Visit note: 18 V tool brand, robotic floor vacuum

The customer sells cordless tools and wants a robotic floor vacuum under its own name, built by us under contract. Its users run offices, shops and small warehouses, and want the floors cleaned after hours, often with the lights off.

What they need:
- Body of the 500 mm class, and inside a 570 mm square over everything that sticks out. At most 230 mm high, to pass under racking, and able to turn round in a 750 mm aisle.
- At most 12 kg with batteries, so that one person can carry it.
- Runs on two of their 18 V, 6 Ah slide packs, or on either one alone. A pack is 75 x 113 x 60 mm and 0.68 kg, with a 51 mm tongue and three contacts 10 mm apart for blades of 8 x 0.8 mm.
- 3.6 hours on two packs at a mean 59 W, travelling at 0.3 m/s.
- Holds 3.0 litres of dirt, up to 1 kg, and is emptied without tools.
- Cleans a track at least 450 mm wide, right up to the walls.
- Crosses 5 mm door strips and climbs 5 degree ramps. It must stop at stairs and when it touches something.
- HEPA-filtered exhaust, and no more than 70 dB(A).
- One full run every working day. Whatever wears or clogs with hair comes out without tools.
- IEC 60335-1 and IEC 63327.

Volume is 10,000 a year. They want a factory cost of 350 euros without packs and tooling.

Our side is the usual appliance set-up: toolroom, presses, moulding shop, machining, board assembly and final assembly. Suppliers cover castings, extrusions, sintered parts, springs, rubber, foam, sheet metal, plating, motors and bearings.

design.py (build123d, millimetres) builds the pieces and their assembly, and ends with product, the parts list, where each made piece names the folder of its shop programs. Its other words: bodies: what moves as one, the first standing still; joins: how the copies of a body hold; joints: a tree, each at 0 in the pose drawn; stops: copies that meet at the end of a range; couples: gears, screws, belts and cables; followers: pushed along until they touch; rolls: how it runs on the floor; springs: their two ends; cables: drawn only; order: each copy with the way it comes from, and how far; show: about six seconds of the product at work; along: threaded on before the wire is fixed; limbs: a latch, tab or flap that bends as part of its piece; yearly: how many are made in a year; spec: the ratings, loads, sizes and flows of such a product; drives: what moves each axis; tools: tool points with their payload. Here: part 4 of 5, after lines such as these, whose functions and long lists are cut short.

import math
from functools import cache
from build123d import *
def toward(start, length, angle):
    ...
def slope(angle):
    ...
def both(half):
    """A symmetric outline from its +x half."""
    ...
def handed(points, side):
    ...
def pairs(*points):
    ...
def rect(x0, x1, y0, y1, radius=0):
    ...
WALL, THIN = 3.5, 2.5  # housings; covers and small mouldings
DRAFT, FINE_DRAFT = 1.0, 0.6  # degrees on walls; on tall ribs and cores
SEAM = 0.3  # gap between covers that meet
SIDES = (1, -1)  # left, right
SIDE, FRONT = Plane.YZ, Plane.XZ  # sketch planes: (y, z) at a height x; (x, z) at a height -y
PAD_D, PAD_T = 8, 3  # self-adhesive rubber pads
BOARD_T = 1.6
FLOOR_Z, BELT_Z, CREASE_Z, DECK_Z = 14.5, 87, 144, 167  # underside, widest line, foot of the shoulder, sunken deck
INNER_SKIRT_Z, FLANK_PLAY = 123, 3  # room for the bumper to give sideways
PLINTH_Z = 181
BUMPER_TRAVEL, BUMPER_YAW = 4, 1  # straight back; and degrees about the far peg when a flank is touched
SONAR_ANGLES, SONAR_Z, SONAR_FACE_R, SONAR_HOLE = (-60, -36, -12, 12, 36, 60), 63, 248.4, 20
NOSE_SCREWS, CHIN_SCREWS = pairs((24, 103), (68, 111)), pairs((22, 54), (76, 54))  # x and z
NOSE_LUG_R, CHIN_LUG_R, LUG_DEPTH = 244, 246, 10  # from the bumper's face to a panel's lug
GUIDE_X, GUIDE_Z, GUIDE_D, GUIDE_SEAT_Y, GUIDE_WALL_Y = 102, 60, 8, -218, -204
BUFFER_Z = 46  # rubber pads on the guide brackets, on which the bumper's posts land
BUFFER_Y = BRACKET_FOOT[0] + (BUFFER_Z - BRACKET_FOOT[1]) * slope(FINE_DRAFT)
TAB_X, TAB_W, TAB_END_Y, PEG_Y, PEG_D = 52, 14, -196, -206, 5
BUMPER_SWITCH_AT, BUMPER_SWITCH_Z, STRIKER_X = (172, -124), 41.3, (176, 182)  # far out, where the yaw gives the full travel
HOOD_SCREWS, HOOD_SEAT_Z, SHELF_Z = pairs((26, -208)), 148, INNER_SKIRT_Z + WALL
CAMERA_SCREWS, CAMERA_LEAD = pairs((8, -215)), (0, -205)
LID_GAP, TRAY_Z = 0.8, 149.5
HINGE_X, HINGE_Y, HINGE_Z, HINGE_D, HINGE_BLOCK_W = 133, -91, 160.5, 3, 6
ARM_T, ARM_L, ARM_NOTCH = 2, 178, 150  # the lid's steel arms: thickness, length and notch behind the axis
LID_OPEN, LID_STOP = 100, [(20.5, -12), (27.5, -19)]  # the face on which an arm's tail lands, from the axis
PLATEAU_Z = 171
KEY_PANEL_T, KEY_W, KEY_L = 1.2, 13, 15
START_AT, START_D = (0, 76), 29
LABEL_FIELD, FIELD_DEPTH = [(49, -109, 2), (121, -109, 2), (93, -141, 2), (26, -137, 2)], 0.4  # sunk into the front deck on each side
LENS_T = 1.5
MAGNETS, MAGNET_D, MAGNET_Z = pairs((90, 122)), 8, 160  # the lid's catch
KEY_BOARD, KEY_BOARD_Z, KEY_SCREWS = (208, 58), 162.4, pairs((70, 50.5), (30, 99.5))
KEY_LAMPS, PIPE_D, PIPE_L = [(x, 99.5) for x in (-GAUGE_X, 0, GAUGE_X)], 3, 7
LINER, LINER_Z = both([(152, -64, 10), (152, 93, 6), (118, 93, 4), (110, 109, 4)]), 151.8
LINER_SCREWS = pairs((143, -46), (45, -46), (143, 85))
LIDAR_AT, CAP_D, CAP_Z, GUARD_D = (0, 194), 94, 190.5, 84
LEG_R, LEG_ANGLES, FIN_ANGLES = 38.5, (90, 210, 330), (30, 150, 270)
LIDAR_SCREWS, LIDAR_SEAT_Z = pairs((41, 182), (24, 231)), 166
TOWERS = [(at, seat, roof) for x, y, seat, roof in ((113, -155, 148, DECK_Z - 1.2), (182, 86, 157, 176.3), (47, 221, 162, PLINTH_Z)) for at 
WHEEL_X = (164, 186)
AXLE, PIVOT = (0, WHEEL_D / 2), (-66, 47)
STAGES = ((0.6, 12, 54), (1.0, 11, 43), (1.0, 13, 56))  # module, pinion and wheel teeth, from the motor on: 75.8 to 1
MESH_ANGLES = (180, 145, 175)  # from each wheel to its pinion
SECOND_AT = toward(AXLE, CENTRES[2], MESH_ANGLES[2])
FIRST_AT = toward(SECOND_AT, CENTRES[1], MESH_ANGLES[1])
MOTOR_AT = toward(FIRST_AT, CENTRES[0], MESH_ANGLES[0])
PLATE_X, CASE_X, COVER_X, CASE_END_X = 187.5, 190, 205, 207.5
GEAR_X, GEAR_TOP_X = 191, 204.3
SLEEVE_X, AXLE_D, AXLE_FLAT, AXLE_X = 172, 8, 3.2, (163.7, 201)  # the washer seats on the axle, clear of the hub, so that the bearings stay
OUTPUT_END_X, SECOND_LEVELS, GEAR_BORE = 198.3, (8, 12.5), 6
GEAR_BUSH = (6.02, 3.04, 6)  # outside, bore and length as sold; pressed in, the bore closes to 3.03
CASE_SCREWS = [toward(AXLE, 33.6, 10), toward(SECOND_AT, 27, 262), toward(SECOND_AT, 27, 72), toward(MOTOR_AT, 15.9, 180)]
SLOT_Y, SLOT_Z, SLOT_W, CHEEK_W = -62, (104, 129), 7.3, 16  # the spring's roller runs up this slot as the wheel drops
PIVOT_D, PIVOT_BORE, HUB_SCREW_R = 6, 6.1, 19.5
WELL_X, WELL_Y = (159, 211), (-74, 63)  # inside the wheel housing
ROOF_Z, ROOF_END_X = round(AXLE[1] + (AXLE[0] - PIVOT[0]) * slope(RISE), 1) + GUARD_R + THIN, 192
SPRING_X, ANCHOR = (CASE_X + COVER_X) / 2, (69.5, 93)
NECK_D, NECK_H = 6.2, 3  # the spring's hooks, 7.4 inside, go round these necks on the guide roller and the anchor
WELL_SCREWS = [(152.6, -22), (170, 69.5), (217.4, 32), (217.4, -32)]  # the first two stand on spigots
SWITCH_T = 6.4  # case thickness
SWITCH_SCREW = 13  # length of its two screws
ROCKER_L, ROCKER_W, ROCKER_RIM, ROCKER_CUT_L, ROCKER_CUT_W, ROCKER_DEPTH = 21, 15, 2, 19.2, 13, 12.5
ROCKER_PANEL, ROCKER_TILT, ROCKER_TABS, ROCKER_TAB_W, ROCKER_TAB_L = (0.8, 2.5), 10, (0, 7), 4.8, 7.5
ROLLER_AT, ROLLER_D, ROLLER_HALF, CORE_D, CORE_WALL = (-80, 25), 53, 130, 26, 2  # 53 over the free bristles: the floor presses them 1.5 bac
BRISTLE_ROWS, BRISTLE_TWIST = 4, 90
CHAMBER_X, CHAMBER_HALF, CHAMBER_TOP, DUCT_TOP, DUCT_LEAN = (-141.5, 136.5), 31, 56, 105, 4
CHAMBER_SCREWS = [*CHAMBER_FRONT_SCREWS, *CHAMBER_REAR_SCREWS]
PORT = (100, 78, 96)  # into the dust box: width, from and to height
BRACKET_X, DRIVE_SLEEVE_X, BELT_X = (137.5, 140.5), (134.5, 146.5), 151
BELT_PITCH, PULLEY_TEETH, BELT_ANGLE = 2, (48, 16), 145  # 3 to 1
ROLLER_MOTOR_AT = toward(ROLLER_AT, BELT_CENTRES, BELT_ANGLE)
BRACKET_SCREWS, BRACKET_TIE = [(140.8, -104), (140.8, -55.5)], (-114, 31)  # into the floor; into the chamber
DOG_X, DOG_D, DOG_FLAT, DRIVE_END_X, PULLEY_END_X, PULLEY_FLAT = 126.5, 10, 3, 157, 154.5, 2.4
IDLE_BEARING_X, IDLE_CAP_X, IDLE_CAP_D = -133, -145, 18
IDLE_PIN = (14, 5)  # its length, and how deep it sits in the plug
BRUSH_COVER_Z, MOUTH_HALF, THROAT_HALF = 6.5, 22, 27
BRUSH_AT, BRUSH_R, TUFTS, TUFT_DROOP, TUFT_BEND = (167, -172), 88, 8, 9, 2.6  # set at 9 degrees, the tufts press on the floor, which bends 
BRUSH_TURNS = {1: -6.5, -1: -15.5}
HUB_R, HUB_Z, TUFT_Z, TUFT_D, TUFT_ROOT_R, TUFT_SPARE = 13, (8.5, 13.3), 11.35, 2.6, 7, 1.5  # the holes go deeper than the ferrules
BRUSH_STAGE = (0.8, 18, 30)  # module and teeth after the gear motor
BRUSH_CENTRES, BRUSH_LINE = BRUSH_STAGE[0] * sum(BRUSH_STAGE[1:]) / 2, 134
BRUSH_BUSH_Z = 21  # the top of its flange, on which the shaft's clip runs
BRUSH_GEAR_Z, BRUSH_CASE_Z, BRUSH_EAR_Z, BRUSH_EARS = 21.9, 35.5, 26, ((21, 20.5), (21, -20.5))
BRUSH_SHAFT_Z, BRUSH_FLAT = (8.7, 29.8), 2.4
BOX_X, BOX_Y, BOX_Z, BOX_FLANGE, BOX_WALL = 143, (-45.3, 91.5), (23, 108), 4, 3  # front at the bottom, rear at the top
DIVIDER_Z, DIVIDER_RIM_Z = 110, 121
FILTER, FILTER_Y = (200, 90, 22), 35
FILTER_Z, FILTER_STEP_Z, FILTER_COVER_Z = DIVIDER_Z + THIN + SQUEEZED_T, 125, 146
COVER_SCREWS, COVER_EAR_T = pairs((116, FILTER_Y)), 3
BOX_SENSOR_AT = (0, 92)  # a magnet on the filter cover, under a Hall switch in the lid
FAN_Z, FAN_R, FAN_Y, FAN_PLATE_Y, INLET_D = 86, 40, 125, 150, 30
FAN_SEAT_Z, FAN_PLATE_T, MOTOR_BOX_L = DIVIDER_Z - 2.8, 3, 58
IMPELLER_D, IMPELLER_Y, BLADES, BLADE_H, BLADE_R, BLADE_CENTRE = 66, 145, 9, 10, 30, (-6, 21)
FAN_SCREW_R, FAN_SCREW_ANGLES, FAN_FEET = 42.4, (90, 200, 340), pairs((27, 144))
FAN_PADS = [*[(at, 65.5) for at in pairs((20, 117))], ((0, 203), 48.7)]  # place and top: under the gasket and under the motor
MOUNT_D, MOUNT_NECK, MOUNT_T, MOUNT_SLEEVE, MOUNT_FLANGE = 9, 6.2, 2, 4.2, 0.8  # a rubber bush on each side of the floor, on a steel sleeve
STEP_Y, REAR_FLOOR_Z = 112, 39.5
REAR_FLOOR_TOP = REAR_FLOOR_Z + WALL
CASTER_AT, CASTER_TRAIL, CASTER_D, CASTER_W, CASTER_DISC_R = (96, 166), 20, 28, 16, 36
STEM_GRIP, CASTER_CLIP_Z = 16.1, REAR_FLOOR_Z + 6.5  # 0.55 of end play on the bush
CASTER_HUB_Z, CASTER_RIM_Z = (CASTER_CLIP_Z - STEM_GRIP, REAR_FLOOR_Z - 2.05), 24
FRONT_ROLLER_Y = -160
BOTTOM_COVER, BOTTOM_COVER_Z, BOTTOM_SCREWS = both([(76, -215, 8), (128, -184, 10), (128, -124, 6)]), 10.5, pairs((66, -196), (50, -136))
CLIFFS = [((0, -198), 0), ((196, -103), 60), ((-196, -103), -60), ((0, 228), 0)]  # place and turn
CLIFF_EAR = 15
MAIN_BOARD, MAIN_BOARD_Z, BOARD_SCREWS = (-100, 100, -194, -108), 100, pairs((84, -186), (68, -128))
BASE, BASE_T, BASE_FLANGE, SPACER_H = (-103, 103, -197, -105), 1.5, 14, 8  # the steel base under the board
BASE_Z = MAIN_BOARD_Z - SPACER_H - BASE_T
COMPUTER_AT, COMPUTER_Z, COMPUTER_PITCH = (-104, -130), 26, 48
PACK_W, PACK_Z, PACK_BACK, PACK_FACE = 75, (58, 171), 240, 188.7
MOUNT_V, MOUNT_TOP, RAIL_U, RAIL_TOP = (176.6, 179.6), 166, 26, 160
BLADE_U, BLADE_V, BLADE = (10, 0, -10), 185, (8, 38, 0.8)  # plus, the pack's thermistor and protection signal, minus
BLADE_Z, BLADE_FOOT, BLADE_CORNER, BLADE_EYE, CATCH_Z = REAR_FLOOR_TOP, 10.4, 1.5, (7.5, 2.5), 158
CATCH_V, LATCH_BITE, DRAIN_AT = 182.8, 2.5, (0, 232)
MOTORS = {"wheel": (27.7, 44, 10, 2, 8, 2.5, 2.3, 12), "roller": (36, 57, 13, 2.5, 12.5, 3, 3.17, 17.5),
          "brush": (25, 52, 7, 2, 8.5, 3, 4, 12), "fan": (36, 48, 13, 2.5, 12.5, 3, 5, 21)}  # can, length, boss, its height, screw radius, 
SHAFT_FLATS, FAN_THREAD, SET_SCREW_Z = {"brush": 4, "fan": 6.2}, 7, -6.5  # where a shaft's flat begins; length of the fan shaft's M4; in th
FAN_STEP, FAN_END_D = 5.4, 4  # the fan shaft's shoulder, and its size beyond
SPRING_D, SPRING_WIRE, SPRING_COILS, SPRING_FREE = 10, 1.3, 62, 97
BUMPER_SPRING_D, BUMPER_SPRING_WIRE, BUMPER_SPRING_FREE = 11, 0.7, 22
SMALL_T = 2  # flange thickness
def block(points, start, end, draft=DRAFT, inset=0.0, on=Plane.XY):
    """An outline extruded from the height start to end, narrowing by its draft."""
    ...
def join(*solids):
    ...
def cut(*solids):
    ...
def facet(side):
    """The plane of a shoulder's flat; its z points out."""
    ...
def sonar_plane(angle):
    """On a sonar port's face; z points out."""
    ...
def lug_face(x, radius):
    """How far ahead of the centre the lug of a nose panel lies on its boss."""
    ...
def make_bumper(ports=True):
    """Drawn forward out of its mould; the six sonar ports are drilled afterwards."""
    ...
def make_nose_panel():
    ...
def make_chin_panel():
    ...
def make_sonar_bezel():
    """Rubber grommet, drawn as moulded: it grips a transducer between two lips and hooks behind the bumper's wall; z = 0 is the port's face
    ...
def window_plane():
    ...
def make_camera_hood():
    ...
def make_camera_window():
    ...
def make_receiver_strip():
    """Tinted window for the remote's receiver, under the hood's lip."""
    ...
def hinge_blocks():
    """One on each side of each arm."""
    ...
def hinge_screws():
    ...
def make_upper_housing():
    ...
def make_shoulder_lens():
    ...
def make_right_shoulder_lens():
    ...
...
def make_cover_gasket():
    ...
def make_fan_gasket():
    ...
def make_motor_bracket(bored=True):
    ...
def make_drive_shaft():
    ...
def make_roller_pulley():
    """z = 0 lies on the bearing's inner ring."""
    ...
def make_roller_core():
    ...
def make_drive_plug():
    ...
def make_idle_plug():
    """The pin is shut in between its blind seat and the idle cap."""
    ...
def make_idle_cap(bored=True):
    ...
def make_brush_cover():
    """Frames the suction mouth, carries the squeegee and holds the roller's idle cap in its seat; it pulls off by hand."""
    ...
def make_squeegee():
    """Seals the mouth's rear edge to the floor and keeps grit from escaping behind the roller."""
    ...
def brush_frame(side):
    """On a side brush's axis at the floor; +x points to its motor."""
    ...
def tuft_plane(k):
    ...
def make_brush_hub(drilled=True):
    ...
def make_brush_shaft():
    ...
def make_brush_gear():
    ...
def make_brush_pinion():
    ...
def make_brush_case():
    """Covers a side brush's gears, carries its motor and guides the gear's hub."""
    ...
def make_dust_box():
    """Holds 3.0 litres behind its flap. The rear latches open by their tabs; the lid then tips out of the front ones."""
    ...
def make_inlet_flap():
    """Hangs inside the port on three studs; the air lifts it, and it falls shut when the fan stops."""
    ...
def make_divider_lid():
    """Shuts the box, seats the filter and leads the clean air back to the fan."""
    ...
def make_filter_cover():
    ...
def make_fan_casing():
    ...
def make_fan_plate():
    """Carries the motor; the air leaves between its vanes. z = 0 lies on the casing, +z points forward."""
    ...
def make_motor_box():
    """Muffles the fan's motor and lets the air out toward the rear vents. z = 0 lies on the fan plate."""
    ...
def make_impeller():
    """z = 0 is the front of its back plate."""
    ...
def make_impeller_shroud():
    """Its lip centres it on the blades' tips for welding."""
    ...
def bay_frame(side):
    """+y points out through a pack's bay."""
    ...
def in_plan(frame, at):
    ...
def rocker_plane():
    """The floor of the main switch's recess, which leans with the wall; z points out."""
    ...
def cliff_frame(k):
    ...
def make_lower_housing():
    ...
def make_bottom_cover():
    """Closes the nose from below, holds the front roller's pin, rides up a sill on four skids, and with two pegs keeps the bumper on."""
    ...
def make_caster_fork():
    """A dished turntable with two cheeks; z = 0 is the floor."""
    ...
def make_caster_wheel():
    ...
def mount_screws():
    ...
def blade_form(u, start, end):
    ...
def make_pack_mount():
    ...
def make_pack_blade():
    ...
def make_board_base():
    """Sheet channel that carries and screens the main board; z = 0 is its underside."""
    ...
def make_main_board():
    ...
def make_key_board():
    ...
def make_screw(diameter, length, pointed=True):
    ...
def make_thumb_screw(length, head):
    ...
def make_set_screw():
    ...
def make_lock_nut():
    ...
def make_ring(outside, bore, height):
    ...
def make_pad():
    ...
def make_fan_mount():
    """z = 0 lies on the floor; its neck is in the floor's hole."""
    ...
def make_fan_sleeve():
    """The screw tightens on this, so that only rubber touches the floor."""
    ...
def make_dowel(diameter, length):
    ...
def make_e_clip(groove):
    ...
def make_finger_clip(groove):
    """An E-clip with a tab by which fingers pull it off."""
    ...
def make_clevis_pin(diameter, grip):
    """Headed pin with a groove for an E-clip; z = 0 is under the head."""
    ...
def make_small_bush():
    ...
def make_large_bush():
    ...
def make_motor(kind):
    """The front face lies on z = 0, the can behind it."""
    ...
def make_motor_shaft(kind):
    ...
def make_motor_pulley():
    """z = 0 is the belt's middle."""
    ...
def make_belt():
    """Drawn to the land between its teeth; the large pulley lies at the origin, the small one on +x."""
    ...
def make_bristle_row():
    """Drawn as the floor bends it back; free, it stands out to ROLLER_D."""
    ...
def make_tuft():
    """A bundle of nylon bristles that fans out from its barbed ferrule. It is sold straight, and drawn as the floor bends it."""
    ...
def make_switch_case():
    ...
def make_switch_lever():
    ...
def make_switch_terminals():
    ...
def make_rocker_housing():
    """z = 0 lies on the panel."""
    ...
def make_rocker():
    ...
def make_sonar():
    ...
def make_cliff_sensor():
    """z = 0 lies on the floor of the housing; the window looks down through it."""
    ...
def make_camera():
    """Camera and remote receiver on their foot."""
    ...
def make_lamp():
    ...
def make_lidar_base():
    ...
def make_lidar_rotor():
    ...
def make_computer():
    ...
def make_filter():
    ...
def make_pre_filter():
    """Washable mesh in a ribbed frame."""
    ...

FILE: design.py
@cache
def make_pack():
    (low, high), half, face = PACK_Z, PACK_W / 2, MOUNT_V[1] + 0.6
    groove, barb, root = CATCH_V + 0.3, CATCH_V - LATCH_BITE, CATCH_Z - 45  # of its sprung latch
    side_view = [(PACK_FACE, low), (PACK_BACK, low, 8), (PACK_BACK, high - 16, 8), (PACK_BACK - 14, high, 8), (PACK_FACE, high, 3)]
    tongue = both([(RAIL_U - 0.3, face), (RAIL_U - 0.3, 184.7), (RAIL_U - 4.3, 184.7), (RAIL_U - 4.3, PACK_FACE + 1)])
    with BuildPart() as pack:
        add(block(side_view, -half, half, 0, on=SIDE) & block([(-half, 180), (half, 180), (half, PACK_BACK + 0.5, 14), (-half, PACK_BACK + 0.5, 14)], low, high, 0))
        join(block(tongue, low, high - 4, 0), block([(face + 1, high - 5), (face + 3, high + 0.5), (PACK_FACE + 18, high + 1.5), (PACK_FACE + 18, high - 5)], -17, 17, 0, on=SIDE))  # release button
        cut(*[blade_form(u, low, BLADE_Z + BLADE[1] + 1) for u in BLADE_U], block(rect(-5, 5, face - 1, groove), low, high, 0), block(rect(-5, 5, face, groove + 4.5), root, high - 6, 0))
        latch_arm = [(groove, root - 1), (groove, CATCH_Z - 8), (barb, CATCH_Z - 1), (barb, CATCH_Z - 0.1), (groove, CATCH_Z - 0.1), (groove, high - 7), (groove + 1.5, high - 7), (groove + 1.5, root - 1)]
        join(block(latch_arm, -4, 4, 0, on=SIDE))
        cut(*[block(rect(-half - 1, half + 1, PACK_FACE + 14, PACK_FACE + 15), z, z + 70, 0) - block(rect(0.6 - half, half - 0.6, 150, 250), z, z + 70, 0) for z in (low + 20,)])
    return pack.part


def across(side, x, at, turn=0, way=1):
    """On an axis parallel to x; z points outward (way 1) or inward."""
    return Plane((side * x, *at), x_dir=(0, 1, 0), z_dir=(side * way, 0, 0)).location * Rot(0, 0, side * way * turn)


def down(at, z, turn=0):
    return Location((*at, z), (0, 0, turn))


def up(at, z, turn=0):
    return down(at, z, turn) * Rot(180, 0, 0)


def forward(at, ahead):
    return Plane((at[0], -ahead, at[1]), x_dir=(1, 0, 0), z_dir=(0, -1, 0)).location


def switch_place(side, at, z):
    """A microswitch with its lever forward and the lever's tip outboard."""
    return up(at, z + SWITCH_T) if side > 0 else down((-at[0], at[1]), z, 180)


def spring_ends(side):
    """Where the hooks bear: on the far side of each neck."""
    anchor, roller = Vector(side * SPRING_X, *ANCHOR), Vector(side * SPRING_X, SLOT_Y, SLOT_Z[0])
    beyond = (roller - anchor).normalized() * NECK_D / 2
    return anchor - beyond, roller + beyond


def spring_length():
    anchor, roller = spring_ends(1)
    return round((roller - anchor).length, 1)


def make_wheel_spring():
    return make_ring(SPRING_D, SPRING_D - 2 * SPRING_WIRE, spring_length())


def make_bumper_spring():
    return make_ring(BUMPER_SPRING_D, BUMPER_SPRING_D - 2 * BUMPER_SPRING_WIRE, GUIDE_WALL_Y - GUIDE_SEAT_Y)


def lamp_place(side):
    centre = facet(side).intersect(Axis((side * 217, 31, 0), (0, 0, 1)))
    return Plane(centre - facet(side).z_dir * LENS_T, x_dir=facet(side).z_dir.cross(Vector(1, 0, 0)), z_dir=facet(side).z_dir).location


SECOND_TURN = meshed(0, STAGES[2][2], STAGES[2][1], MESH_ANGLES[2])
FIRST_TURN = meshed(SECOND_TURN, STAGES[1][2], STAGES[1][1], MESH_ANGLES[1])
PINION_TURN = meshed(FIRST_TURN, STAGES[0][2], STAGES[0][1], MESH_ANGLES[0])
BRUSHES = {side: (side * BRUSH_AT[0], BRUSH_AT[1]) for side in SIDES}
BRUSH_MOTORS = {side: in_plan(brush_frame(side), (BRUSH_CENTRES, 0)) for side in SIDES}
BRUSH_PINION_TURNS = {side: meshed(BRUSH_TURNS[side], BRUSH_STAGE[2], BRUSH_STAGE[1], 90 + side * (BRUSH_LINE - 90)) for side in SIDES}
FAN = forward((0, FAN_Z), -FAN_PLATE_Y)
IMPELLER_Z = FAN_PLATE_Y - IMPELLER_Y
DROP_SWITCH_Z = switch_seat(ROOF_Z)
HINGE_GRIP, CASTER_GRIP, PIVOT_GRIP = 2 * (HINGE_BLOCK_W + SEAM) + ARM_T + 0.2, 24, 58.1
CASTER_AXES = pairs((CASTER_AT[0], CASTER_AT[1] + CASTER_TRAIL))

if __name__ == "__main__":
    screw, long_screw = make_screw(2.9, 9.5), make_screw(2.9, 13)
    inner_608, outer_608, inner_686, outer_686 = make_ring(12.5, 8, 7), make_ring(22, 12.6, 7), make_ring(8.2, 6, 5), make_ring(13, 8.3, 5)
    duct_seat = Plane((0, duct_face(sum(PORT[1:]) / 2), sum(PORT[1:]) / 2), x_dir=(1, 0, 0), z_dir=(0, 1, slope(DUCT_LEAN))).location
    assembly = Compound(children=[
        Location() * make_lower_housing(),  # Lower housing-1
        Location() * make_bottom_cover(),  # Bottom cover-1
        *[up(at, BOTTOM_COVER_Z) * long_screw for at in BOTTOM_SCREWS],  # Bottom cover screw
        Location() * make_upper_housing(),  # Upper housing-1
        *[up(at, seat - WALL) * make_screw(3.9, 16) for at, seat, _ in TOWERS],  # Housing screw
        Location() * make_front_trim(),  # Front trim-1
        Location() * make_shoulder_lens(),  # Left lens-1
        Location() * make_right_shoulder_lens(),  # Right lens-1
        *[lamp_place(side) * make_lamp() for side in SIDES],  # Lamp
        Location() * make_camera_hood(),  # Camera hood-1
        *[up(at, HOOD_SEAT_Z - THIN) * screw for at in HOOD_SCREWS],  # Hood screw
        window_plane().location * make_camera_window(),  # Camera window-1
        Location() * make_receiver_strip(),  # Receiver strip-1
        Location() * make_camera(),  # Camera-1
        *[up(at, INNER_SKIRT_Z) * make_screw(2.2, 9.5) for at in CAMERA_SCREWS],  # Camera screw
        down(LIDAR_AT, PLINTH_Z) * make_lidar_guard(),  # Lidar guard-1
        down(LIDAR_AT, CAP_Z) * make_lidar_cap(),  # Lidar cap-1
        *[up(toward(LIDAR_AT, LEG_R, a), PLINTH_Z - WALL) * make_screw(2.2, 22) for a in LEG_ANGLES],  # Cap screw
        down(LIDAR_AT, 0) * make_lidar_base(),  # Lidar base-1
        down(LIDAR_AT, 0) * make_lidar_rotor(),  # Lidar rotor-1
        *[up(at, LIDAR_SEAT_Z - THIN) * screw for at in LIDAR_SCREWS],  # Lidar screw
        Location() * make_lid(),  # Lid-1
        Location() * make_lid_grip(),  # Lid grip-1
        Location() * make_key_panel(),  # Key panel-1
        Location() * make_key_mat(),  # Key mat-1
        *[down(at, PLATEAU_Z + KEY_PANEL_T - FIELD_DEPTH - PIPE_L) * make_dowel(PIPE_D, PIPE_L) for at in KEY_LAMPS],  # Light pipe
        down(START_AT, PLATEAU_Z) * make_start_button(),  # Start button-1
        down((0, 0), KEY_BOARD_Z) * make_key_board(),  # Key board-1
        *[up(at, KEY_BOARD_Z) * make_screw(2.2, 6.5) for at in KEY_SCREWS],  # Key board screw
        Location() * make_lid_liner(),  # Lid liner-1
        *[up(at, LINER_Z) * screw for at in LINER_SCREWS],  # Liner screw
        *[down(at, z) * make_ring(MAGNET_D, 0, 3) for z in (MAGNET_Z, MAGNET_Z - 3) for at in MAGNETS],  # Magnet
        *[across(1, side * HINGE_X - ARM_T / 2, (HINGE_Y, HINGE_Z)) * make_hinge_arm() for side in SIDES],  # Hinge arm
        *[down(at, HINGE_Z) * make_hinge_block() for at in hinge_blocks()],  # Hinge block
        *[across(side, HINGE_X - HINGE_GRIP / 2, (HINGE_Y, HINGE_Z)) * make_clevis_pin(HINGE_D, HINGE_GRIP) for side in SIDES],  # Hinge pin
        *[across(side, HINGE_X + HINGE_GRIP / 2, (HINGE_Y, HINGE_Z), -90) * make_e_clip(2.3) for side in SIDES],  # Hinge clip
        *[up(at, TRAY_Z - WALL) * make_screw(2.2, 9.5) for at in hinge_screws()],  # Hinge screw
        Location() * make_bumper(),  # Bumper-1
        Location() * make_nose_panel(),  # Nose panel-1
        Location() * make_chin_panel(),  # Chin panel-1
        *[forward(at, lug_face(at[0], r) - THIN) * Rot(180, 0, 0) * screw for sites, r in ((NOSE_SCREWS, NOSE_LUG_R), (CHIN_SCREWS, CHIN_LUG_R)) for at in sites],  # Panel screw
        *[sonar_plane(a).location * make_sonar_bezel() for a in SONAR_ANGLES],  # Sonar bezel
        *[sonar_plane(a).location * make_sonar() for a in SONAR_ANGLES],  # Sonar
        *[forward(at, -GUIDE_WALL_Y) * make_bumper_spring() for at in pairs((GUIDE_X, GUIDE_Z))],  # Bumper spring
        *[forward(at, -BUFFER_Y) * Rot(180 - FINE_DRAFT, 0, 0) * make_pad() for at in pairs((GUIDE_X, BUFFER_Z))],  # Buffer pad
        *[switch_place(side, BUMPER_SWITCH_AT, BUMPER_SWITCH_Z) * make_switch_case() for side in SIDES],  # Bumper switch
        *[switch_place(side, BUMPER_SWITCH_AT, BUMPER_SWITCH_Z) * make_switch_lever() for side in SIDES],  # Bumper switch lever
        *[switch_place(side, BUMPER_SWITCH_AT, BUMPER_SWITCH_Z) * make_switch_terminals() for side in SIDES],  # Bumper switch terminals
        *[down(at, BUMPER_SWITCH_Z + SWITCH_T) * make_screw(2.2, SWITCH_SCREW) for side in SIDES for at in handed(switch_screws(BUMPER_SWITCH_AT), side)],  # Bumper switch screw
        Location() * make_wheel_housing(),  # Left wheel housing-1
        Location() * make_right_wheel_housing(),  # Right wheel housing-1
        *[up((side * x, y), FLOOR_Z) * make_screw(3.9, 13) for side in SIDES for x, y in WELL_SCREWS],  # Wheel housing screw
        Location() * make_wheel_support(),  # Left support-1
        Location() * make_right_wheel_support(),  # Right support-1
        Location() * make_gear_cover(),  # Left gear cover-1
        Location() * make_right_gear_cover(),  # Right gear cover-1
        *[across(side, CASE_END_X, at) * long_screw for side in SIDES for at in CASE_SCREWS],  # Gear cover screw
        *[across(side, PLATE_X, MOTOR_AT, 90) * make_motor("wheel") for side in SIDES],  # Wheel motor
        *[across(side, PLATE_X, MOTOR_AT) * make_motor_shaft("wheel") for side in SIDES],  # Wheel motor shaft
        *[across(side, CASE_X, toward(MOTOR_AT, 8, a)) * make_screw(2.5, 5, False) for side in SIDES for a in (90, 270)],  # Wheel motor screw
        *[across(side, GEAR_X + 0.5, MOTOR_AT, PINION_TURN) * make_motor_pinion() for side in SIDES],  # Motor pinion
        *[across(side, GEAR_X, FIRST_AT, FIRST_TURN) * make_first_gear() for side in SIDES],  # First gear
        *[across(side, GEAR_X, SECOND_AT, SECOND_TURN) * make_second_gear() for side in SIDES],  # Second gear
        *[across(side, x, SECOND_AT) * make_ring(*GEAR_BUSH) for side in SIDES for x in (GEAR_X, GEAR_TOP_X - GEAR_BUSH[2])],  # Gear bush
        *[across(side, PLATE_X + 1, at) * make_dowel(3, 18) for side in SIDES for at in (FIRST_AT, SECOND_AT)],  # Gear pin
        *[across(side, CASE_X, AXLE) * make_output_gear() for side in SIDES],  # Output gear
        *[across(side, AXLE_X[0], AXLE) * make_axle() for side in SIDES],  # Axle
        *[across(side, OUTPUT_END_X + 0.05, AXLE) * make_e_clip(6) for side in SIDES],  # Axle clip
        *[across(side, x, AXLE) * outer_608 for side in SIDES for x in (SLEEVE_X, CASE_X - 7)],  # Axle bearing outer
        *[across(side, x, AXLE) * inner_608 for side in SIDES for x in (SLEEVE_X, CASE_X - 7)],  # Axle bearing inner
        *[across(side, WHEEL_X[0], AXLE) * make_wheel_hub() for side in SIDES],  # Wheel hub
        *[across(side, AXLE_X[0] - 1, AXLE) * make_ring(12, 4.3, 1) for side in SIDES],  # Axle washer
        *[across(side, AXLE_X[0] - 1, AXLE, 0, -1) * make_screw(4, 8, False) for side in SIDES],  # Axle screw
        *[across(side, WHEEL_X[0], AXLE) * make_wheel() for side in SIDES],  # Wheel
        *[across(side, WHEEL_X[0], AXLE) * make_tyre() for side in SIDES],  # Tyre
        *[across(side, WHEEL_X[0], toward(AXLE, HUB_SCREW_R, a), 0, -1) * screw for side in SIDES for a in (0, 120, 240)],  # Wheel screw
        *[across(side, WELL_X[1] + 3, PIVOT, 0, -1) * make_clevis_pin(PIVOT_D, PIVOT_GRIP) for side in SIDES],  # Pivot pin
        *[across(side, WELL_X[1] + 3 - PIVOT_GRIP, PIVOT, 0, -1) * make_e_clip(4) for side in SIDES],  # Pivot clip
        *[across(side, SPRING_X, (SLOT_Y, SLOT_Z[0])) * make_guide_roller() for side in SIDES],  # Guide roller
        *[Plane(spring_ends(side)[0], x_dir=(1, 0, 0), z_dir=spring_ends(side)[1] - spring_ends(side)[0]).location * make_wheel_spring() for side in SIDES],  # Wheel spring
        *[down(at, ANCHOR[1] + NECK_H / 2) * make_ring(9, 3.2, 0.8) for at in pairs((SPRING_X, ANCHOR[0]))],  # Anchor washer
        *[down(at, ANCHOR[1] + NECK_H / 2 + 0.8) * long_screw for at in pairs((SPRING_X, ANCHOR[0]))],  # Anchor screw
        *[switch_place(side, drop_switch_at(), DROP_SWITCH_Z) * make_switch_case() for side in SIDES],  # Drop switch
        *[switch_place(side, drop_switch_at(), DROP_SWITCH_Z) * make_switch_lever() for side in SIDES],  # Drop switch lever
        *[switch_place(side, drop_switch_at(), DROP_SWITCH_Z) * make_switch_terminals() for side in SIDES],  # Drop switch terminals
        *[down(at, DROP_SWITCH_Z + SWITCH_T) * make_screw(2.2, SWITCH_SCREW) for side in SIDES for at in handed(switch_screws(drop_switch_at()), side)],  # Drop switch screw
        Location() * make_brush_chamber(),  # Brush chamber-1
        *[up(at, FLOOR_Z) * long_screw for at in (*CHAMBER_SCREWS, *BRACKET_SCREWS)],  # Chamber screw
        duct_seat * make_duct_gasket(),  # Duct gasket-1
        Location() * make_motor_bracket(),  # Motor bracket-1
        across(1, BRACKET_X[1], BRACKET_TIE) * screw,  # Bracket screw-1
        across(1, BRACKET_X[0], ROLLER_MOTOR_AT, BELT_ANGLE + 90) * make_motor("roller"),  # Roller motor-1
        across(1, BRACKET_X[0], ROLLER_MOTOR_AT) * make_motor_shaft("roller"),  # Roller motor shaft-1
        *[across(1, BRACKET_X[1], toward(ROLLER_MOTOR_AT, 12.5, BELT_ANGLE + a)) * make_screw(3, 6, False) for a in (90, 270)],  # Roller motor screw
        across(1, BELT_X, ROLLER_MOTOR_AT, 90) * make_motor_pulley(),  # Motor pulley-1
        down((BELT_X + SET_SCREW_Z, ROLLER_MOTOR_AT[0]), ROLLER_MOTOR_AT[1] + MOTORS["roller"][6] / 2 + 4) * make_set_screw(),  # Pulley screw-1
        across(1, BELT_X, ROLLER_AT, BELT_ANGLE) * make_belt(),  # Belt-1
        across(1, DRIVE_SLEEVE_X[1], ROLLER_AT) * make_roller_pulley(),  # Roller pulley-1
        across(1, DOG_X, ROLLER_AT) * make_drive_shaft(),  # Drive shaft-1
        across(1, PULLEY_END_X + 0.05, ROLLER_AT) * make_e_clip(4),  # Pulley clip-1
        *[across(1, x, ROLLER_AT) * outer_686 for x in (DRIVE_SLEEVE_X[0], DRIVE_SLEEVE_X[1] - 5, IDLE_BEARING_X - 5)],  # Roller bearing outer
        *[across(1, x, ROLLER_AT) * inner_686 for x in (DRIVE_SLEEVE_X[0], DRIVE_SLEEVE_X[1] - 5, IDLE_BEARING_X - 5)],  # Roller bearing inner
        across(1, 0, ROLLER_AT) * make_roller_core(),  # Roller core-1
        *[across(1, 0, ROLLER_AT, k * 360 / BRISTLE_ROWS) * make_bristle_row() for k in range(BRISTLE_ROWS)],  # Bristle row
        across(1, ROLLER_HALF, ROLLER_AT) * make_drive_plug(),  # Drive plug-1
        across(-1, ROLLER_HALF, ROLLER_AT) * make_idle_plug(),  # Idle plug-1
        across(-1, -IDLE_BEARING_X - IDLE_PIN[1], ROLLER_AT) * make_dowel(6, IDLE_PIN[0]),  # Idle pin-1
        across(-1, -IDLE_BEARING_X, ROLLER_AT) * make_idle_cap(),  # Idle cap-1
        Location() * make_brush_cover(),  # Brush cover-1
        down((0, ROLLER_AT[0] + THROAT_HALF), BRUSH_COVER_Z) * make_squeegee(),  # Squeegee-1
        *[brush_frame(side) * make_brush_case() for side in SIDES],  # Brush case
        *[brush_frame(side) * down(at, BRUSH_EAR_Z + THIN) * screw for side in SIDES for at in BRUSH_EARS],  # Brush case screw
        *[brush_frame(side) * up((BRUSH_CENTRES, 0), BRUSH_CASE_Z, 90) * make_motor("brush") for side in SIDES],  # Brush motor
        *[up(BRUSH_MOTORS[side], BRUSH_CASE_Z, BRUSH_PINION_TURNS[side]) * make_motor_shaft("brush") for side in SIDES],  # Brush motor shaft
        *[brush_frame(side) * up((BRUSH_CENTRES, y), BRUSH_CASE_Z - 2) * make_screw(3, 5, False) for side in SIDES for y in (8.5, -8.5)],  # Brush motor screw
        *[down(BRUSH_MOTORS[side], BRUSH_GEAR_Z + 0.2, BRUSH_PINION_TURNS[side]) * make_brush_pinion() for side in SIDES],  # Brush pinion
        *[down(BRUSHES[side], BRUSH_GEAR_Z, BRUSH_TURNS[side]) * make_brush_gear() for side in SIDES],  # Brush gear
        *[down(BRUSHES[side], BRUSH_SHAFT_Z[0], BRUSH_TURNS[side]) * make_brush_shaft() for side in SIDES],  # Brush shaft
        *[down(BRUSHES[side], BRUSH_BUSH_Z - SMALL_T) * make_small_bush() for side in SIDES],  # Brush bush
        *[down(BRUSHES[side], BRUSH_BUSH_Z + 0.05) * make_e_clip(4) for side in SIDES],  # Brush clip

        *[down(BRUSHES[side], HUB_Z[1]) * make_ring(14, 6.2, FLOOR_Z - HUB_Z[1] - 0.2) for side in SIDES],  # Felt washer
        *[down(BRUSHES[side], 0, BRUSH_TURNS[side]) * make_brush_hub() for side in SIDES],  # Brush hub
        *[down(BRUSHES[side], 0, BRUSH_TURNS[side]) * tuft_plane(k).location * make_tuft() for side in SIDES for k in range(TUFTS)],  # Tuft
        *[up(BRUSHES[side], HUB_Z[0]) * make_thumb_screw(5, 2.5) for side in SIDES],  # Thumb screw
        Location() * make_dust_box(),  # Dust box-1
        Location() * make_inlet_flap(),  # Inlet flap-1
        down((0, 0), BOX_Z[1]) * make_rim_gasket(),  # Rim gasket-1
        Location() * make_divider_lid(),  # Divider lid-1
        *[down(at, FILTER_Z) * make_ring(4, 3, -6) for at in COVER_SCREWS],  # Cover insert
        down((0, 0), DIVIDER_Z + THIN) * make_filter_gasket(),  # Filter gasket-1
        down((0, 0), DIVIDER_Z + THIN) * make_pre_filter(),  # Pre-filter-1
        down((0, FILTER_Y), FILTER_Z) * make_filter(),  # Filter-1
        down((0, 0), DIVIDER_Z + THIN) * make_cover_gasket(),  # Cover gasket-1
        Location() * make_filter_cover(),  # Filter cover-1
        down(BOX_SENSOR_AT, FILTER_COVER_Z) * make_ring(MAGNET_D, 0, 3),  # Box magnet-1
        *[down(at, FILTER_Z + COVER_EAR_T) * make_thumb_screw(8, 7) for at in COVER_SCREWS],  # Cover screw
        Location() * make_fan_casing(),  # Fan casing-1
        down((0, 0), FAN_SEAT_Z) * make_fan_gasket(),  # Fan gasket-1
        *[place(at, z) * make_fan_mount() for place, z in ((down, REAR_FLOOR_TOP), (up, REAR_FLOOR_Z)) for at in FAN_FEET],  # Fan mount
        *[down(at, REAR_FLOOR_Z - MOUNT_T) * make_fan_sleeve() for at in FAN_FEET],  # Fan sleeve
        *[up(at, REAR_FLOOR_Z - MOUNT_T - MOUNT_FLANGE) * make_screw(2.9, 16) for at in FAN_FEET],  # Fan foot screw
        *[up(at, top - PAD_T) * make_pad() for at, top in FAN_PADS],  # Fan pad
        FAN * make_fan_plate(),  # Fan plate-1
        FAN * down((0, 0), -FAN_PLATE_T) * make_motor_box(),  # Motor box-1
        *[FAN * up(toward((0, 0), FAN_SCREW_R, a), -FAN_PLATE_T - THIN) * long_screw for a in FAN_SCREW_ANGLES],  # Fan plate screw
        FAN * down((0, 0), -FAN_PLATE_T) * make_motor("fan"),  # Fan motor-1
        FAN * down((0, 0), -FAN_PLATE_T) * make_motor_shaft("fan"),  # Fan motor shaft-1
        *[FAN * down(at, 0) * make_screw(3, 6, False) for at in pairs((12.5, 0))],  # Fan motor screw
        FAN * down((0, 0), FAN_STEP - FAN_PLATE_T) * make_ring(9, 4.3, 0.8),  # Impeller washer-1
        FAN * down((0, 0), IMPELLER_Z) * make_impeller(),  # Impeller-1
        FAN * down((0, 0), IMPELLER_Z + 7) * make_lock_nut(),  # Impeller nut-1
        FAN * down((0, 0), IMPELLER_Z + BLADE_H) * make_impeller_shroud(),  # Impeller shroud-1
        *[down(at, 0) * make_caster_fork() for at in pairs(CASTER_AT)],  # Caster fork
        *[down(at, CASTER_HUB_Z[0]) * make_clevis_pin(8, STEM_GRIP) for at in pairs(CASTER_AT)],  # Caster stem
        *[down(at, CASTER_CLIP_Z) * make_e_clip(6) for at in pairs(CASTER_AT)],  # Caster clip
        *[up(at, REAR_FLOOR_Z) * make_large_bush() for at in pairs(CASTER_AT)],  # Caster bush
        *[across(1, x, (y, CASTER_D / 2)) * make_caster_wheel() for x, y in (*CASTER_AXES, (0, FRONT_ROLLER_Y))],  # Small wheel
        *[across(1, x - CASTER_GRIP / 2, (y, CASTER_D / 2)) * make_clevis_pin(4, CASTER_GRIP) for x, y in CASTER_AXES],  # Caster wheel pin
        *[across(1, x + CASTER_GRIP / 2, (y, CASTER_D / 2), 180) * make_finger_clip(3.2) for x, y in CASTER_AXES],  # Caster wheel clip
        across(1, -14, (FRONT_ROLLER_Y, CASTER_D / 2)) * make_dowel(4, 28),  # Front roller pin-1
        *[bay_frame(side) * make_pack_mount() for side in SIDES],  # Pack mount
        *[up(at, REAR_FLOOR_Z) * long_screw for at in mount_screws()],  # Mount screw
        *[bay_frame(side) * Plane((u - BLADE[2] / 2, BLADE_V, BLADE_Z), x_dir=(0, 1, 0), z_dir=(1, 0, 0)).location * make_pack_blade() for side in SIDES for u in BLADE_U],  # Pack blade
        *[bay_frame(side) * make_pack() for side in SIDES],  # Pack
        rocker_plane().location * make_rocker_housing(),  # Main switch-1
        rocker_plane().location * make_rocker(),  # Main switch rocker-1
        *[cliff_frame(k) * make_cliff_sensor() for k in range(len(CLIFFS))],  # Cliff sensor
        *[cliff_frame(k) * down((CLIFF_EAR, 0), 9) * screw for k in range(len(CLIFFS))],  # Cliff sensor screw
        down((0, 0), BASE_Z) * make_board_base(),  # Board base-1
        *[down(at, BASE_Z + BASE_T) * make_ring(6, 3.2, SPACER_H) for at in BOARD_SCREWS],  # Board spacer
        down((0, 0), MAIN_BOARD_Z) * make_main_board(),  # Main board-1
        *[down(at, MAIN_BOARD_Z + BOARD_T) * make_screw(2.9, 19) for at in BOARD_SCREWS],  # Board screw
        down(COMPUTER_AT, COMPUTER_Z) * make_computer(),  # Mapping computer-1
        *[down((COMPUTER_AT[0] + way * COMPUTER_PITCH / 2, COMPUTER_AT[1]), COMPUTER_Z + BOARD_T) * screw for way in SIDES],  # Computer screw
    ])


def copies(name, *numbers):
    return [f"{name}-{k}" for k in numbers]


def share(name, side_number, count):
    """One side's copies of a piece that each side has count of."""
    return copies(name, *range((side_number - 1) * count + 1, side_number * count + 1))


def put(names, way=None, travel=40):
    names = [names] if isinstance(names, str) else names
    return {"put": names, "from": [round(v, 4) for v in way], "travel": travel} if way else {"put": names}


def hinge(name, on, at, axis, **more):
    return {"name": name, "type": "hinge", "on": on, "moves": name, "at": [round(v, 3) for v in at], "axis": list(axis), **more}


WHITE, SLATE, DARK, TEAL, BLACK = "#e4e5e6 plastic", "#46535f plastic", "#353c45 plastic", "#0c7d9b plastic", "#17181a plastic"
MADE = {  # material and finish
    "Lower housing": ("PA6-GF30", DARK), "Bottom cover": ("PC-ABS", DARK), "Upper housing": ("PC-ABS", WHITE), "Front trim": ("ABS", TEAL),
    "Left lens": ("PC", "#d5dae6 plastic"), "Right lens": ("PC", "#d5dae6 plastic"), "Camera hood": ("PC-ABS", WHITE), "Camera window": ("PC", "#2b2c33 plastic"),
    "Receiver strip": ("PC", BLACK), "Lidar guard": ("PC-ABS", BLACK), "Lidar cap": ("PC-ABS", "#939c9c plastic"), "Lid": ("PC-ABS", WHITE), "Lid liner": ("PC-ABS", DARK), "Lid grip": ("ABS", TEAL),
    "Key panel": ("ABS", "#2a2a2c plastic"), "Key mat": ("silicone", "white rubber"), "Start button": ("ABS", BLACK), "Key board": ("FR4", "green plastic"),
    "Hinge block": ("acetal (POM)", "white plastic"), "Hinge arm": ("structural steel S355", "zinc steel"), "Bumper": ("PC-ABS", SLATE), "Nose panel": ("PC-ABS", WHITE), "Chin panel": ("PC-ABS", WHITE),
    "Sonar bezel": ("rubber EPDM", "black rubber"), "Bumper spring": ("spring steel", "steel"), "Wheel spring": ("spring steel", "steel"),
    **{f"{hand} {name}": (material, BLACK) for hand in ("Left", "Right") for name, material in (("wheel housing", "PC-ABS"), ("support", "PA6-GF30"), ("gear cover", "PA6-GF30"))},
    "Motor pinion": ("acetal (POM)", "white plastic"), "First gear": ("PA6", "#e8e0c8 plastic"), "Second gear": ("sintered steel", "steel"), "Output gear": ("sintered steel", "steel"),
    "Axle": ("free-cutting steel 11SMnPb30", "steel"), "Wheel hub": ("PA6-GF30", BLACK), "Wheel": ("ABS", "grey plastic"), "Tyre": ("TPU", "black rubber"),
    "Guide roller": ("acetal (POM)", "white plastic"), "Brush chamber": ("PC-ABS", DARK), "Duct gasket": ("foam", "black rubber"), "Motor bracket": ("PA6-GF30", BLACK),
    "Roller pulley": ("acetal (POM)", "white plastic"), "Drive shaft": ("free-cutting steel 11SMnPb30", "steel"), "Roller core": ("ABS", TEAL), "Drive plug": ("ABS", BLACK),
    "Idle plug": ("ABS", BLACK), "Idle cap": ("acetal (POM)", "grey plastic"), "Brush cover": ("PC-ABS", DARK), "Squeegee": ("rubber EPDM", "black rubber"), "Brush case": ("PA6", BLACK),
    "Brush pinion": ("PA6", "#e8e0c8 plastic"), "Brush gear": ("acetal (POM)", "white plastic"), "Brush shaft": ("free-cutting steel 11SMnPb30", "steel"), "Brush hub": ("acetal (POM)", BLACK),
    "Dust box": ("PP", "#8b9096 plastic"), "Inlet flap": ("silicone", "black rubber"), **dict.fromkeys(("Rim gasket", "Filter gasket", "Cover gasket"), ("foam", "black rubber")), "Divider lid": ("PP", DARK), "Filter cover": ("ABS", "#8b9096 plastic"),
    "Fan casing": ("PA6-GF30", BLACK), "Fan gasket": ("foam", "black rubber"), "Motor box": ("PA6-GF30", BLACK), "Fan plate": ("PA6-GF30", BLACK), "Impeller": ("PA6-GF30", "grey plastic"), "Impeller shroud": ("PA6-GF30", "grey plastic"),
    "Caster fork": ("PA6-GF30", BLACK), "Small wheel": ("acetal (POM)", "grey plastic"), "Pack mount": ("PA6-GF30", BLACK), "Pack blade": ("phosphor bronze", "tin"), "Main board": ("FR4", "green plastic"),
    "Board base": ("galvanised steel DX51D", "zinc steel")}
STANDARD = {  # the machine screws in motors, pulley and axles have a locking patch
    "TAPPING 2.9x9.5": ["Hood screw", "Lidar screw", "Panel screw", "Wheel screw", "Brush case screw", "Liner screw", "Cliff sensor screw", "Computer screw", "Bracket screw"],
    "TAPPING 2.9x13": ["Bottom cover screw", "Gear cover screw", "Anchor screw", "Fan plate screw", "Chamber screw", "Mount screw"], "TAPPING 2.9x16": ["Fan foot screw"], "TAPPING 2.9x19": ["Board screw"],
    "FOOT 8x3": ["Fan pad", "Buffer pad"], "ISO7089 M4": ["Impeller washer"], "TAPPING 3.9x16": ["Housing screw"], "TAPPING 3.9x13": ["Wheel housing screw"],
    "TAPPING 2.2x9.5": ["Camera screw", "Hinge screw"], "TAPPING 2.2x13": ["Bumper switch screw", "Drop switch screw"], "TAPPING 2.2x22": ["Cap screw"], "TAPPING 2.2x6.5": ["Key board screw"], "ISO7045 M2.5x5": ["Wheel motor screw"],
    "ISO7045 M3x6": ["Roller motor screw", "Fan motor screw"], "ISO7045 M3x5": ["Brush motor screw"], "ISO7045 M4x8": ["Axle screw"], "MAGNET 8x3": ["Magnet", "Box magnet"],
    "ISO4026 M3x4": ["Pulley screw"], "ISO10511 M4": ["Impeller nut"], "INSERT M3x6": ["Cover insert"], "DIN6799 2.3": ["Hinge clip"],
    "ISO2338 3x18": ["Gear pin"], "ISO2338 6x14": ["Idle pin"], "ISO2338 4x28": ["Front roller pin"], "DIN6799 6": ["Axle clip", "Caster clip"], "DIN6799 4": ["Pivot clip", "Pulley clip", "Brush clip"],
    "BEARING 608": ["Axle bearing outer", "Axle bearing inner"], "BEARING 686": ["Roller bearing outer", "Roller bearing inner"]}


def unit(name, material, finish, grams, **more):
    return {"bought": name, "material": material, "finish": finish, "grams": grams, **more}


def motor_pieces(label, kind, name, grams):
    *_, radius, thread, shaft, _ = MOTORS[kind]
    threads = [{"male": False, "d": thread, "pitch": {2.5: 0.45, 3: 0.5}[thread], "from": [way * radius, 0, 0], "to": [way * radius, 0, -4]} for way in SIDES]
    return {label: unit(name, "steel", "zinc steel", grams, threads=threads), f"{label} shaft": unit(name, "steel", "steel", round(shaft ** 2 / 8, 1))}


SWITCH, LIDAR = "subminiature microswitch with lever, 20 x 10, 5 A, solder", "360 degree lidar unit 5 V 2 W with motor, bearing and encoder"
ROCKER = "rectangular rocker switch 21 x 15, cut-out 19.2 x 13, 1-pole, 6 A"
pieces = {name: {"folder": name.lower().replace(" ", "_"), "material": material, "finish": finish} for name, (material, finish) in MADE.items()}
pieces["Axle"]["threads"] = [{"male": False, "d": 4, "pitch": 0.7, "from": [0, 0, 0], "to": [0, 0, 9]}]
pieces["Brush shaft"]["threads"] = [{"male": False, "d": 3, "pitch": 0.5, "from": [0, 0, 0], "to": [0, 0, 6.5]}]
pieces |= {name: {"bought": size} for size, names in STANDARD.items() for name in names}
pieces |= {
    **motor_pieces("Wheel motor", "wheel", "DC motor 385, 18 V 8 W, 5200 rpm, with magnetic encoder and knurled shaft", 88),
    **motor_pieces("Roller motor", "roller", "DC motor 555, 18 V 20 W, 3900 rpm", 230),
    **motor_pieces("Brush motor", "brush", "gear motor 25 mm, 18 V 3 W, 30 to 1, 150 rpm", 95),
    **motor_pieces("Fan motor", "fan", "brushless motor 36 mm, 18 V 40 W, 16000 rpm, with two ball bearings, built-in driver and shouldered M4 shaft end", 190),
    **{f"{use} switch": unit(SWITCH, "pbt", "black plastic", 1.3) for use in ("Bumper", "Drop")},
    **{f"{use} switch terminals": unit(SWITCH, "brass", "silver", 0.28) for use in ("Bumper", "Drop")},
    **{f"{use} switch lever": unit(SWITCH, "stainless steel 301", "stainless steel", 0.15) for use in ("Bumper", "Drop")},
    "Lidar base": unit(LIDAR, "ABS", BLACK, 120), "Lidar rotor": unit(LIDAR, "ABS", BLACK, 60),
    "Camera": unit("camera module 5 V 1 W with remote receiver", "ABS", BLACK, 14), "Lamp": unit("LED module 5 V 0.3 W", "PC", "white plastic", 2),
    "Sonar": unit("ultrasonic range sensor 16 mm, 40 kHz, 5 V 0.1 W, with built-in driver, receiver and RS-485 bus", "aluminium", BLACK, 9), "Cliff sensor": unit("infrared floor sensor 5 V", "ABS", BLACK, 5),
    "Mapping computer": unit("computer module 5 V 4 W with Wi-Fi and heat sink", "aluminium", "aluminium", 32),
    "Pack": unit("18 V 6 Ah lithium-ion slide pack with protection and thermistor", "ABS", BLACK, 680), "Filter": unit("HEPA filter 200 x 90 x 22", "PP", "white plastic", 95),
    "Pre-filter": unit("mesh pre-filter 190 x 80 x 2, washable", "nylon", "grey plastic", 8),
    "Belt": unit("timing belt round-tooth 2 mm, 6 wide, endless, 180 long, 90 teeth", "rubber", "black rubber", 1.4, flexible=True),
    "Motor pulley": unit("timing pulley GT2, 16 teeth, 6 mm belt, bore 3.17", "aluminium", "aluminium", 3.5,
                         threads=[{"male": False, "d": 3, "pitch": 0.5, "from": [6.5, 0, SET_SCREW_Z], "to": [1.6, 0, SET_SCREW_Z]}]),
    "Bristle row": unit("nylon strip brush, 13.5 high", "nylon", BLACK, 7), "Tuft": unit("nylon bristle tuft in a barbed ferrule", "nylon", BLACK, 0.4, flexible=True),
    **{name: unit(f"knurled thumb screw M3x{length}{more}", "steel", "blackened steel", grams, threads=[{"male": True, "d": 3, "pitch": 0.5, "from": [0, 0, 0], "to": [0, 0, -length]}])
       for name, length, more, grams in (("Thumb screw", 5, " with locking patch", 2.3), ("Cover screw", 8, "", 6.2))},
    "Hinge pin": unit("clevis pin 3 x 17 with clip groove", "steel", "zinc steel", 1.1), "Caster wheel pin": unit("clevis pin 4 x 26 with clip groove", "steel", "zinc steel", 2.8),
    "Caster wheel clip": unit("spring clip for a 3.2 groove, with finger tab", "steel", "blackened steel", 0.3),
    "Brush bush": unit("flanged sintered bush 6 x 10 x 6, flange 14 x 2", "sintered bronze", "bronze", 3), "Caster bush": unit("flanged sintered bush 8 x 12 x 8, flange 16 x 2", "sintered bronze", "bronze", 4.5),
    "Gear bush": unit("sintered bush 3 x 6 x 6", "sintered bronze", "bronze", 0.9), "Light pipe": unit("light pipe 3 x 7", "PC", "clear", 0.06),
    "Felt washer": unit("felt washer 6 x 14 x 1", "felt", "grey felt", 0.1), "Fan mount": unit("rubber shoulder bush 4.2 x 6.2 x 9", "rubber", "black rubber", 0.2),
    "Fan sleeve": unit("flanged spacer sleeve 3.1 x 4.2 x 7.5", "steel", "zinc steel", 0.7), "Anchor washer": unit("large washer 3.2 x 9 x 0.8", "steel", "zinc steel", 0.35),
    "Main switch": unit(ROCKER, "pa66", "black plastic", 2.8), "Main switch rocker": unit(ROCKER, "pa66", "black plastic", 0.9),
    "Board spacer": unit("nylon spacer 3.2 x 6 x 8", "nylon", "white plastic", 0.2), "Axle washer": unit("large washer 4.3 x 12 x 1", "steel", "zinc steel", 0.8),
    "Pivot pin": unit("clevis pin 6 x 60 with clip groove", "steel", "zinc steel", 15), "Caster stem": unit("clevis pin 8 x 18 with clip groove", "steel", "zinc steel", 9)}
pieces["Fan motor shaft"]["threads"] = [{"male": True, "d": 4, "pitch": 0.7, "from": [0, 0, MOTORS["fan"][7] - FAN_THREAD], "to": [0, 0, MOTORS["fan"][7]]}]

YAW_SLIDE = round(TAB_X * slope(BUMPER_YAW), 2)  # the bumper's middle moves back so far as it turns about a peg
UP, DOWN, AHEAD, BEHIND, LEFT, RIGHT = (0, 0, 1), (0, 0, -1), (0, -1, 0), (0, 1, 0), (1, 0, 0), (-1, 0, 0)
bodies = {
    "frame": [],
    "bumper": ["Bumper-1", "Nose panel-1", "Chin panel-1", *share("Panel screw", 1, 8), *share("Sonar bezel", 1, 6), *share("Sonar", 1, 6)],
    "lid": ["Lid-1", "Lid grip-1", "Key panel-1", "Key mat-1", "Start button-1", "Key board-1", *share("Key board screw", 1, 4), *copies("Magnet", 1, 2), "Lid liner-1", *share("Liner screw", 1, 6), *share("Light pipe", 1, 3), *copies("Hinge arm", 1, 2)],
    "dust box": ["Dust box-1", "Inlet flap-1", "Rim gasket-1", "Divider lid-1", "Filter gasket-1", "Pre-filter-1", "Filter-1", "Cover gasket-1", "Filter cover-1", "Box magnet-1",
                 *copies("Cover insert", 1, 2), *copies("Cover screw", 1, 2)],
    "roller": ["Roller core-1", *share("Bristle row", 1, BRISTLE_ROWS), "Drive plug-1", "Idle plug-1", "Idle pin-1", "Drive shaft-1", "Roller pulley-1", "Pulley clip-1", *share("Roller bearing inner", 1, 3)],
    "roller rotor": ["Roller motor shaft-1", "Motor pulley-1", "Pulley screw-1"], "fan": ["Fan motor shaft-1", "Impeller washer-1", "Impeller-1", "Impeller nut-1", "Impeller shroud-1"], "lidar": ["Lidar rotor-1"], "front roller": ["Small wheel-3"],
    "main switch": ["Main switch rocker-1"]}
joints = [
    {"name": "bumper", "type": "turn-slide", "on": "frame", "moves": "bumper", "at": [0, PEG_Y, GUIDE_Z], "axis": BEHIND, "about": UP,
     "range": {"slide": [0, BUMPER_TRAVEL], "turn": [-BUMPER_YAW, BUMPER_YAW]}, "after": {"bumper.slide": YAW_SLIDE}},
    hinge("main switch", "frame", (rocker_plane().location * Pos(0, 0, ROCKER_RIM / 2)).position, [round(v, 4) for v in rocker_plane().y_dir], range=[0, 2 * ROCKER_TILT], holds_by=["Main switch-1", "Main switch rocker-1"]),
    hinge("lid", "frame", (0, HINGE_Y, HINGE_Z), LEFT, range=[0, LID_OPEN], holds_by="hand"),  # magnets keep it shut; open, its weight leans it on the stops
    {"name": "dust box", "type": "slide", "on": "frame", "moves": "dust box", "at": [0, FILTER_Y, BOX_Z[0]], "axis": UP, "range": [0, 160], "comes_out": True, "holds_by": "hand", "after": {"lid": LID_OPEN}},
    hinge("roller", "frame", (0, *ROLLER_AT), LEFT), hinge("roller rotor", "frame", (BELT_X, *ROLLER_MOTOR_AT), LEFT),  # sweeps rearward, onto the squeegee
    hinge("fan", "frame", (0, IMPELLER_Y, FAN_Z), BEHIND), hinge("lidar", "frame", (*LIDAR_AT, PLINTH_Z), UP), hinge("front roller", "frame", (0, FRONT_ROLLER_Y, CASTER_D / 2), LEFT)]
stops = [{"joint": "bumper.slide", "at": 0, "between": ["Chin panel-1", "Bottom cover-1"]}]  # its yaw ends where the flank's rear edge lands on the housings
stops += [{"joint": "bumper.slide", "at": BUMPER_TRAVEL, "between": ["Bumper-1", name]} for name in copies("Buffer pad", 1, 2)]
stops += [{"joint": "dust box", "at": 0, "between": ["Dust box-1", "Lower housing-1"]}, *[{"joint": "lid", "at": LID_OPEN, "between": [name, "Upper housing-1"]} for name in copies("Hinge arm", 1, 2)]]
couples = [{"follows": "roller rotor", "drive": "roller", "between": ["Motor pulley-1", "Roller pulley-1"], "belt": "Belt-1"}]
drives = [{"joint": "roller", "by": ["Roller motor-1", "Roller motor shaft-1"], "rated": 0.12, "peak": 0.38, "speed": 7800},
          {"joint": "fan", "by": ["Fan motor-1", "Fan motor shaft-1"], "rated": 0.018, "peak": 0.03, "speed": 96000},
          {"joint": "lidar", "by": ["Lidar base-1", "Lidar rotor-1"], "rated": 0.005, "peak": 0.015, "speed": 2160}]
joins = [["Front trim-1", "Upper housing-1", "glue"], ["Camera window-1", "Camera hood-1", "glue"], ["Receiver strip-1", "Camera hood-1", "glue"],
         ["Lid grip-1", "Lid-1", "glue"], ["Key panel-1", "Lid-1", "glue"], ["Start button-1", "Key mat-1", "press"], *[[name, "Lid-1", "glue"] for name in share("Light pipe", 1, 3)],
         *[[f"Magnet-{k}", "Lid-1" if k < 3 else "Upper housing-1", "glue"] for k in range(1, 5)],
         *[[f"Sonar bezel-{k}", other, "press"] for k in range(1, 7) for other in ("Bumper-1", f"Sonar-{k}")],
         ["Duct gasket-1", "Brush chamber-1", "glue"], ["Fan gasket-1", "Fan casing-1", "glue"], ["Divider lid-1", "Dust box-1", "snap"],
         ["Inlet flap-1", "Dust box-1", "snap"], ["Box magnet-1", "Filter cover-1", "glue"], ["Main switch-1", "Lower housing-1", "snap"],
         *[[name, "Lower housing-1", "glue"] for name in (*share("Fan pad", 1, 3), *share("Buffer pad", 1, 2))],
         *[[name, "Divider lid-1", "press"] for name in copies("Cover insert", 1, 2)],  # melted in
         ["Brush cover-1", "Lower housing-1", "snap"], ["Front roller pin-1", "Bottom cover-1", "snap"], ["Squeegee-1", "Brush cover-1", "glue"], ["Impeller-1", "Fan motor shaft-1", "press"], ["Impeller shroud-1", "Impeller-1", "weld"],
         ["Idle pin-1", "Idle plug-1", "press"], ["Roller bearing inner-3", "Idle pin-1", "press"],
         *[[f"Roller bearing outer-{k}", "Idle cap-1" if k == 3 else "Motor bracket-1", "press"] for k in (1, 2, 3)],
         *[[name, "Roller core-1", "glue"] for name in ("Drive plug-1", "Idle plug-1", *share("Bristle row", 1, BRISTLE_ROWS))]]
followers, springs, benches, wheel_steps, caster_steps, brush_drive_steps, brush_steps, mount_steps = [], [], [], [], [], [], [], []
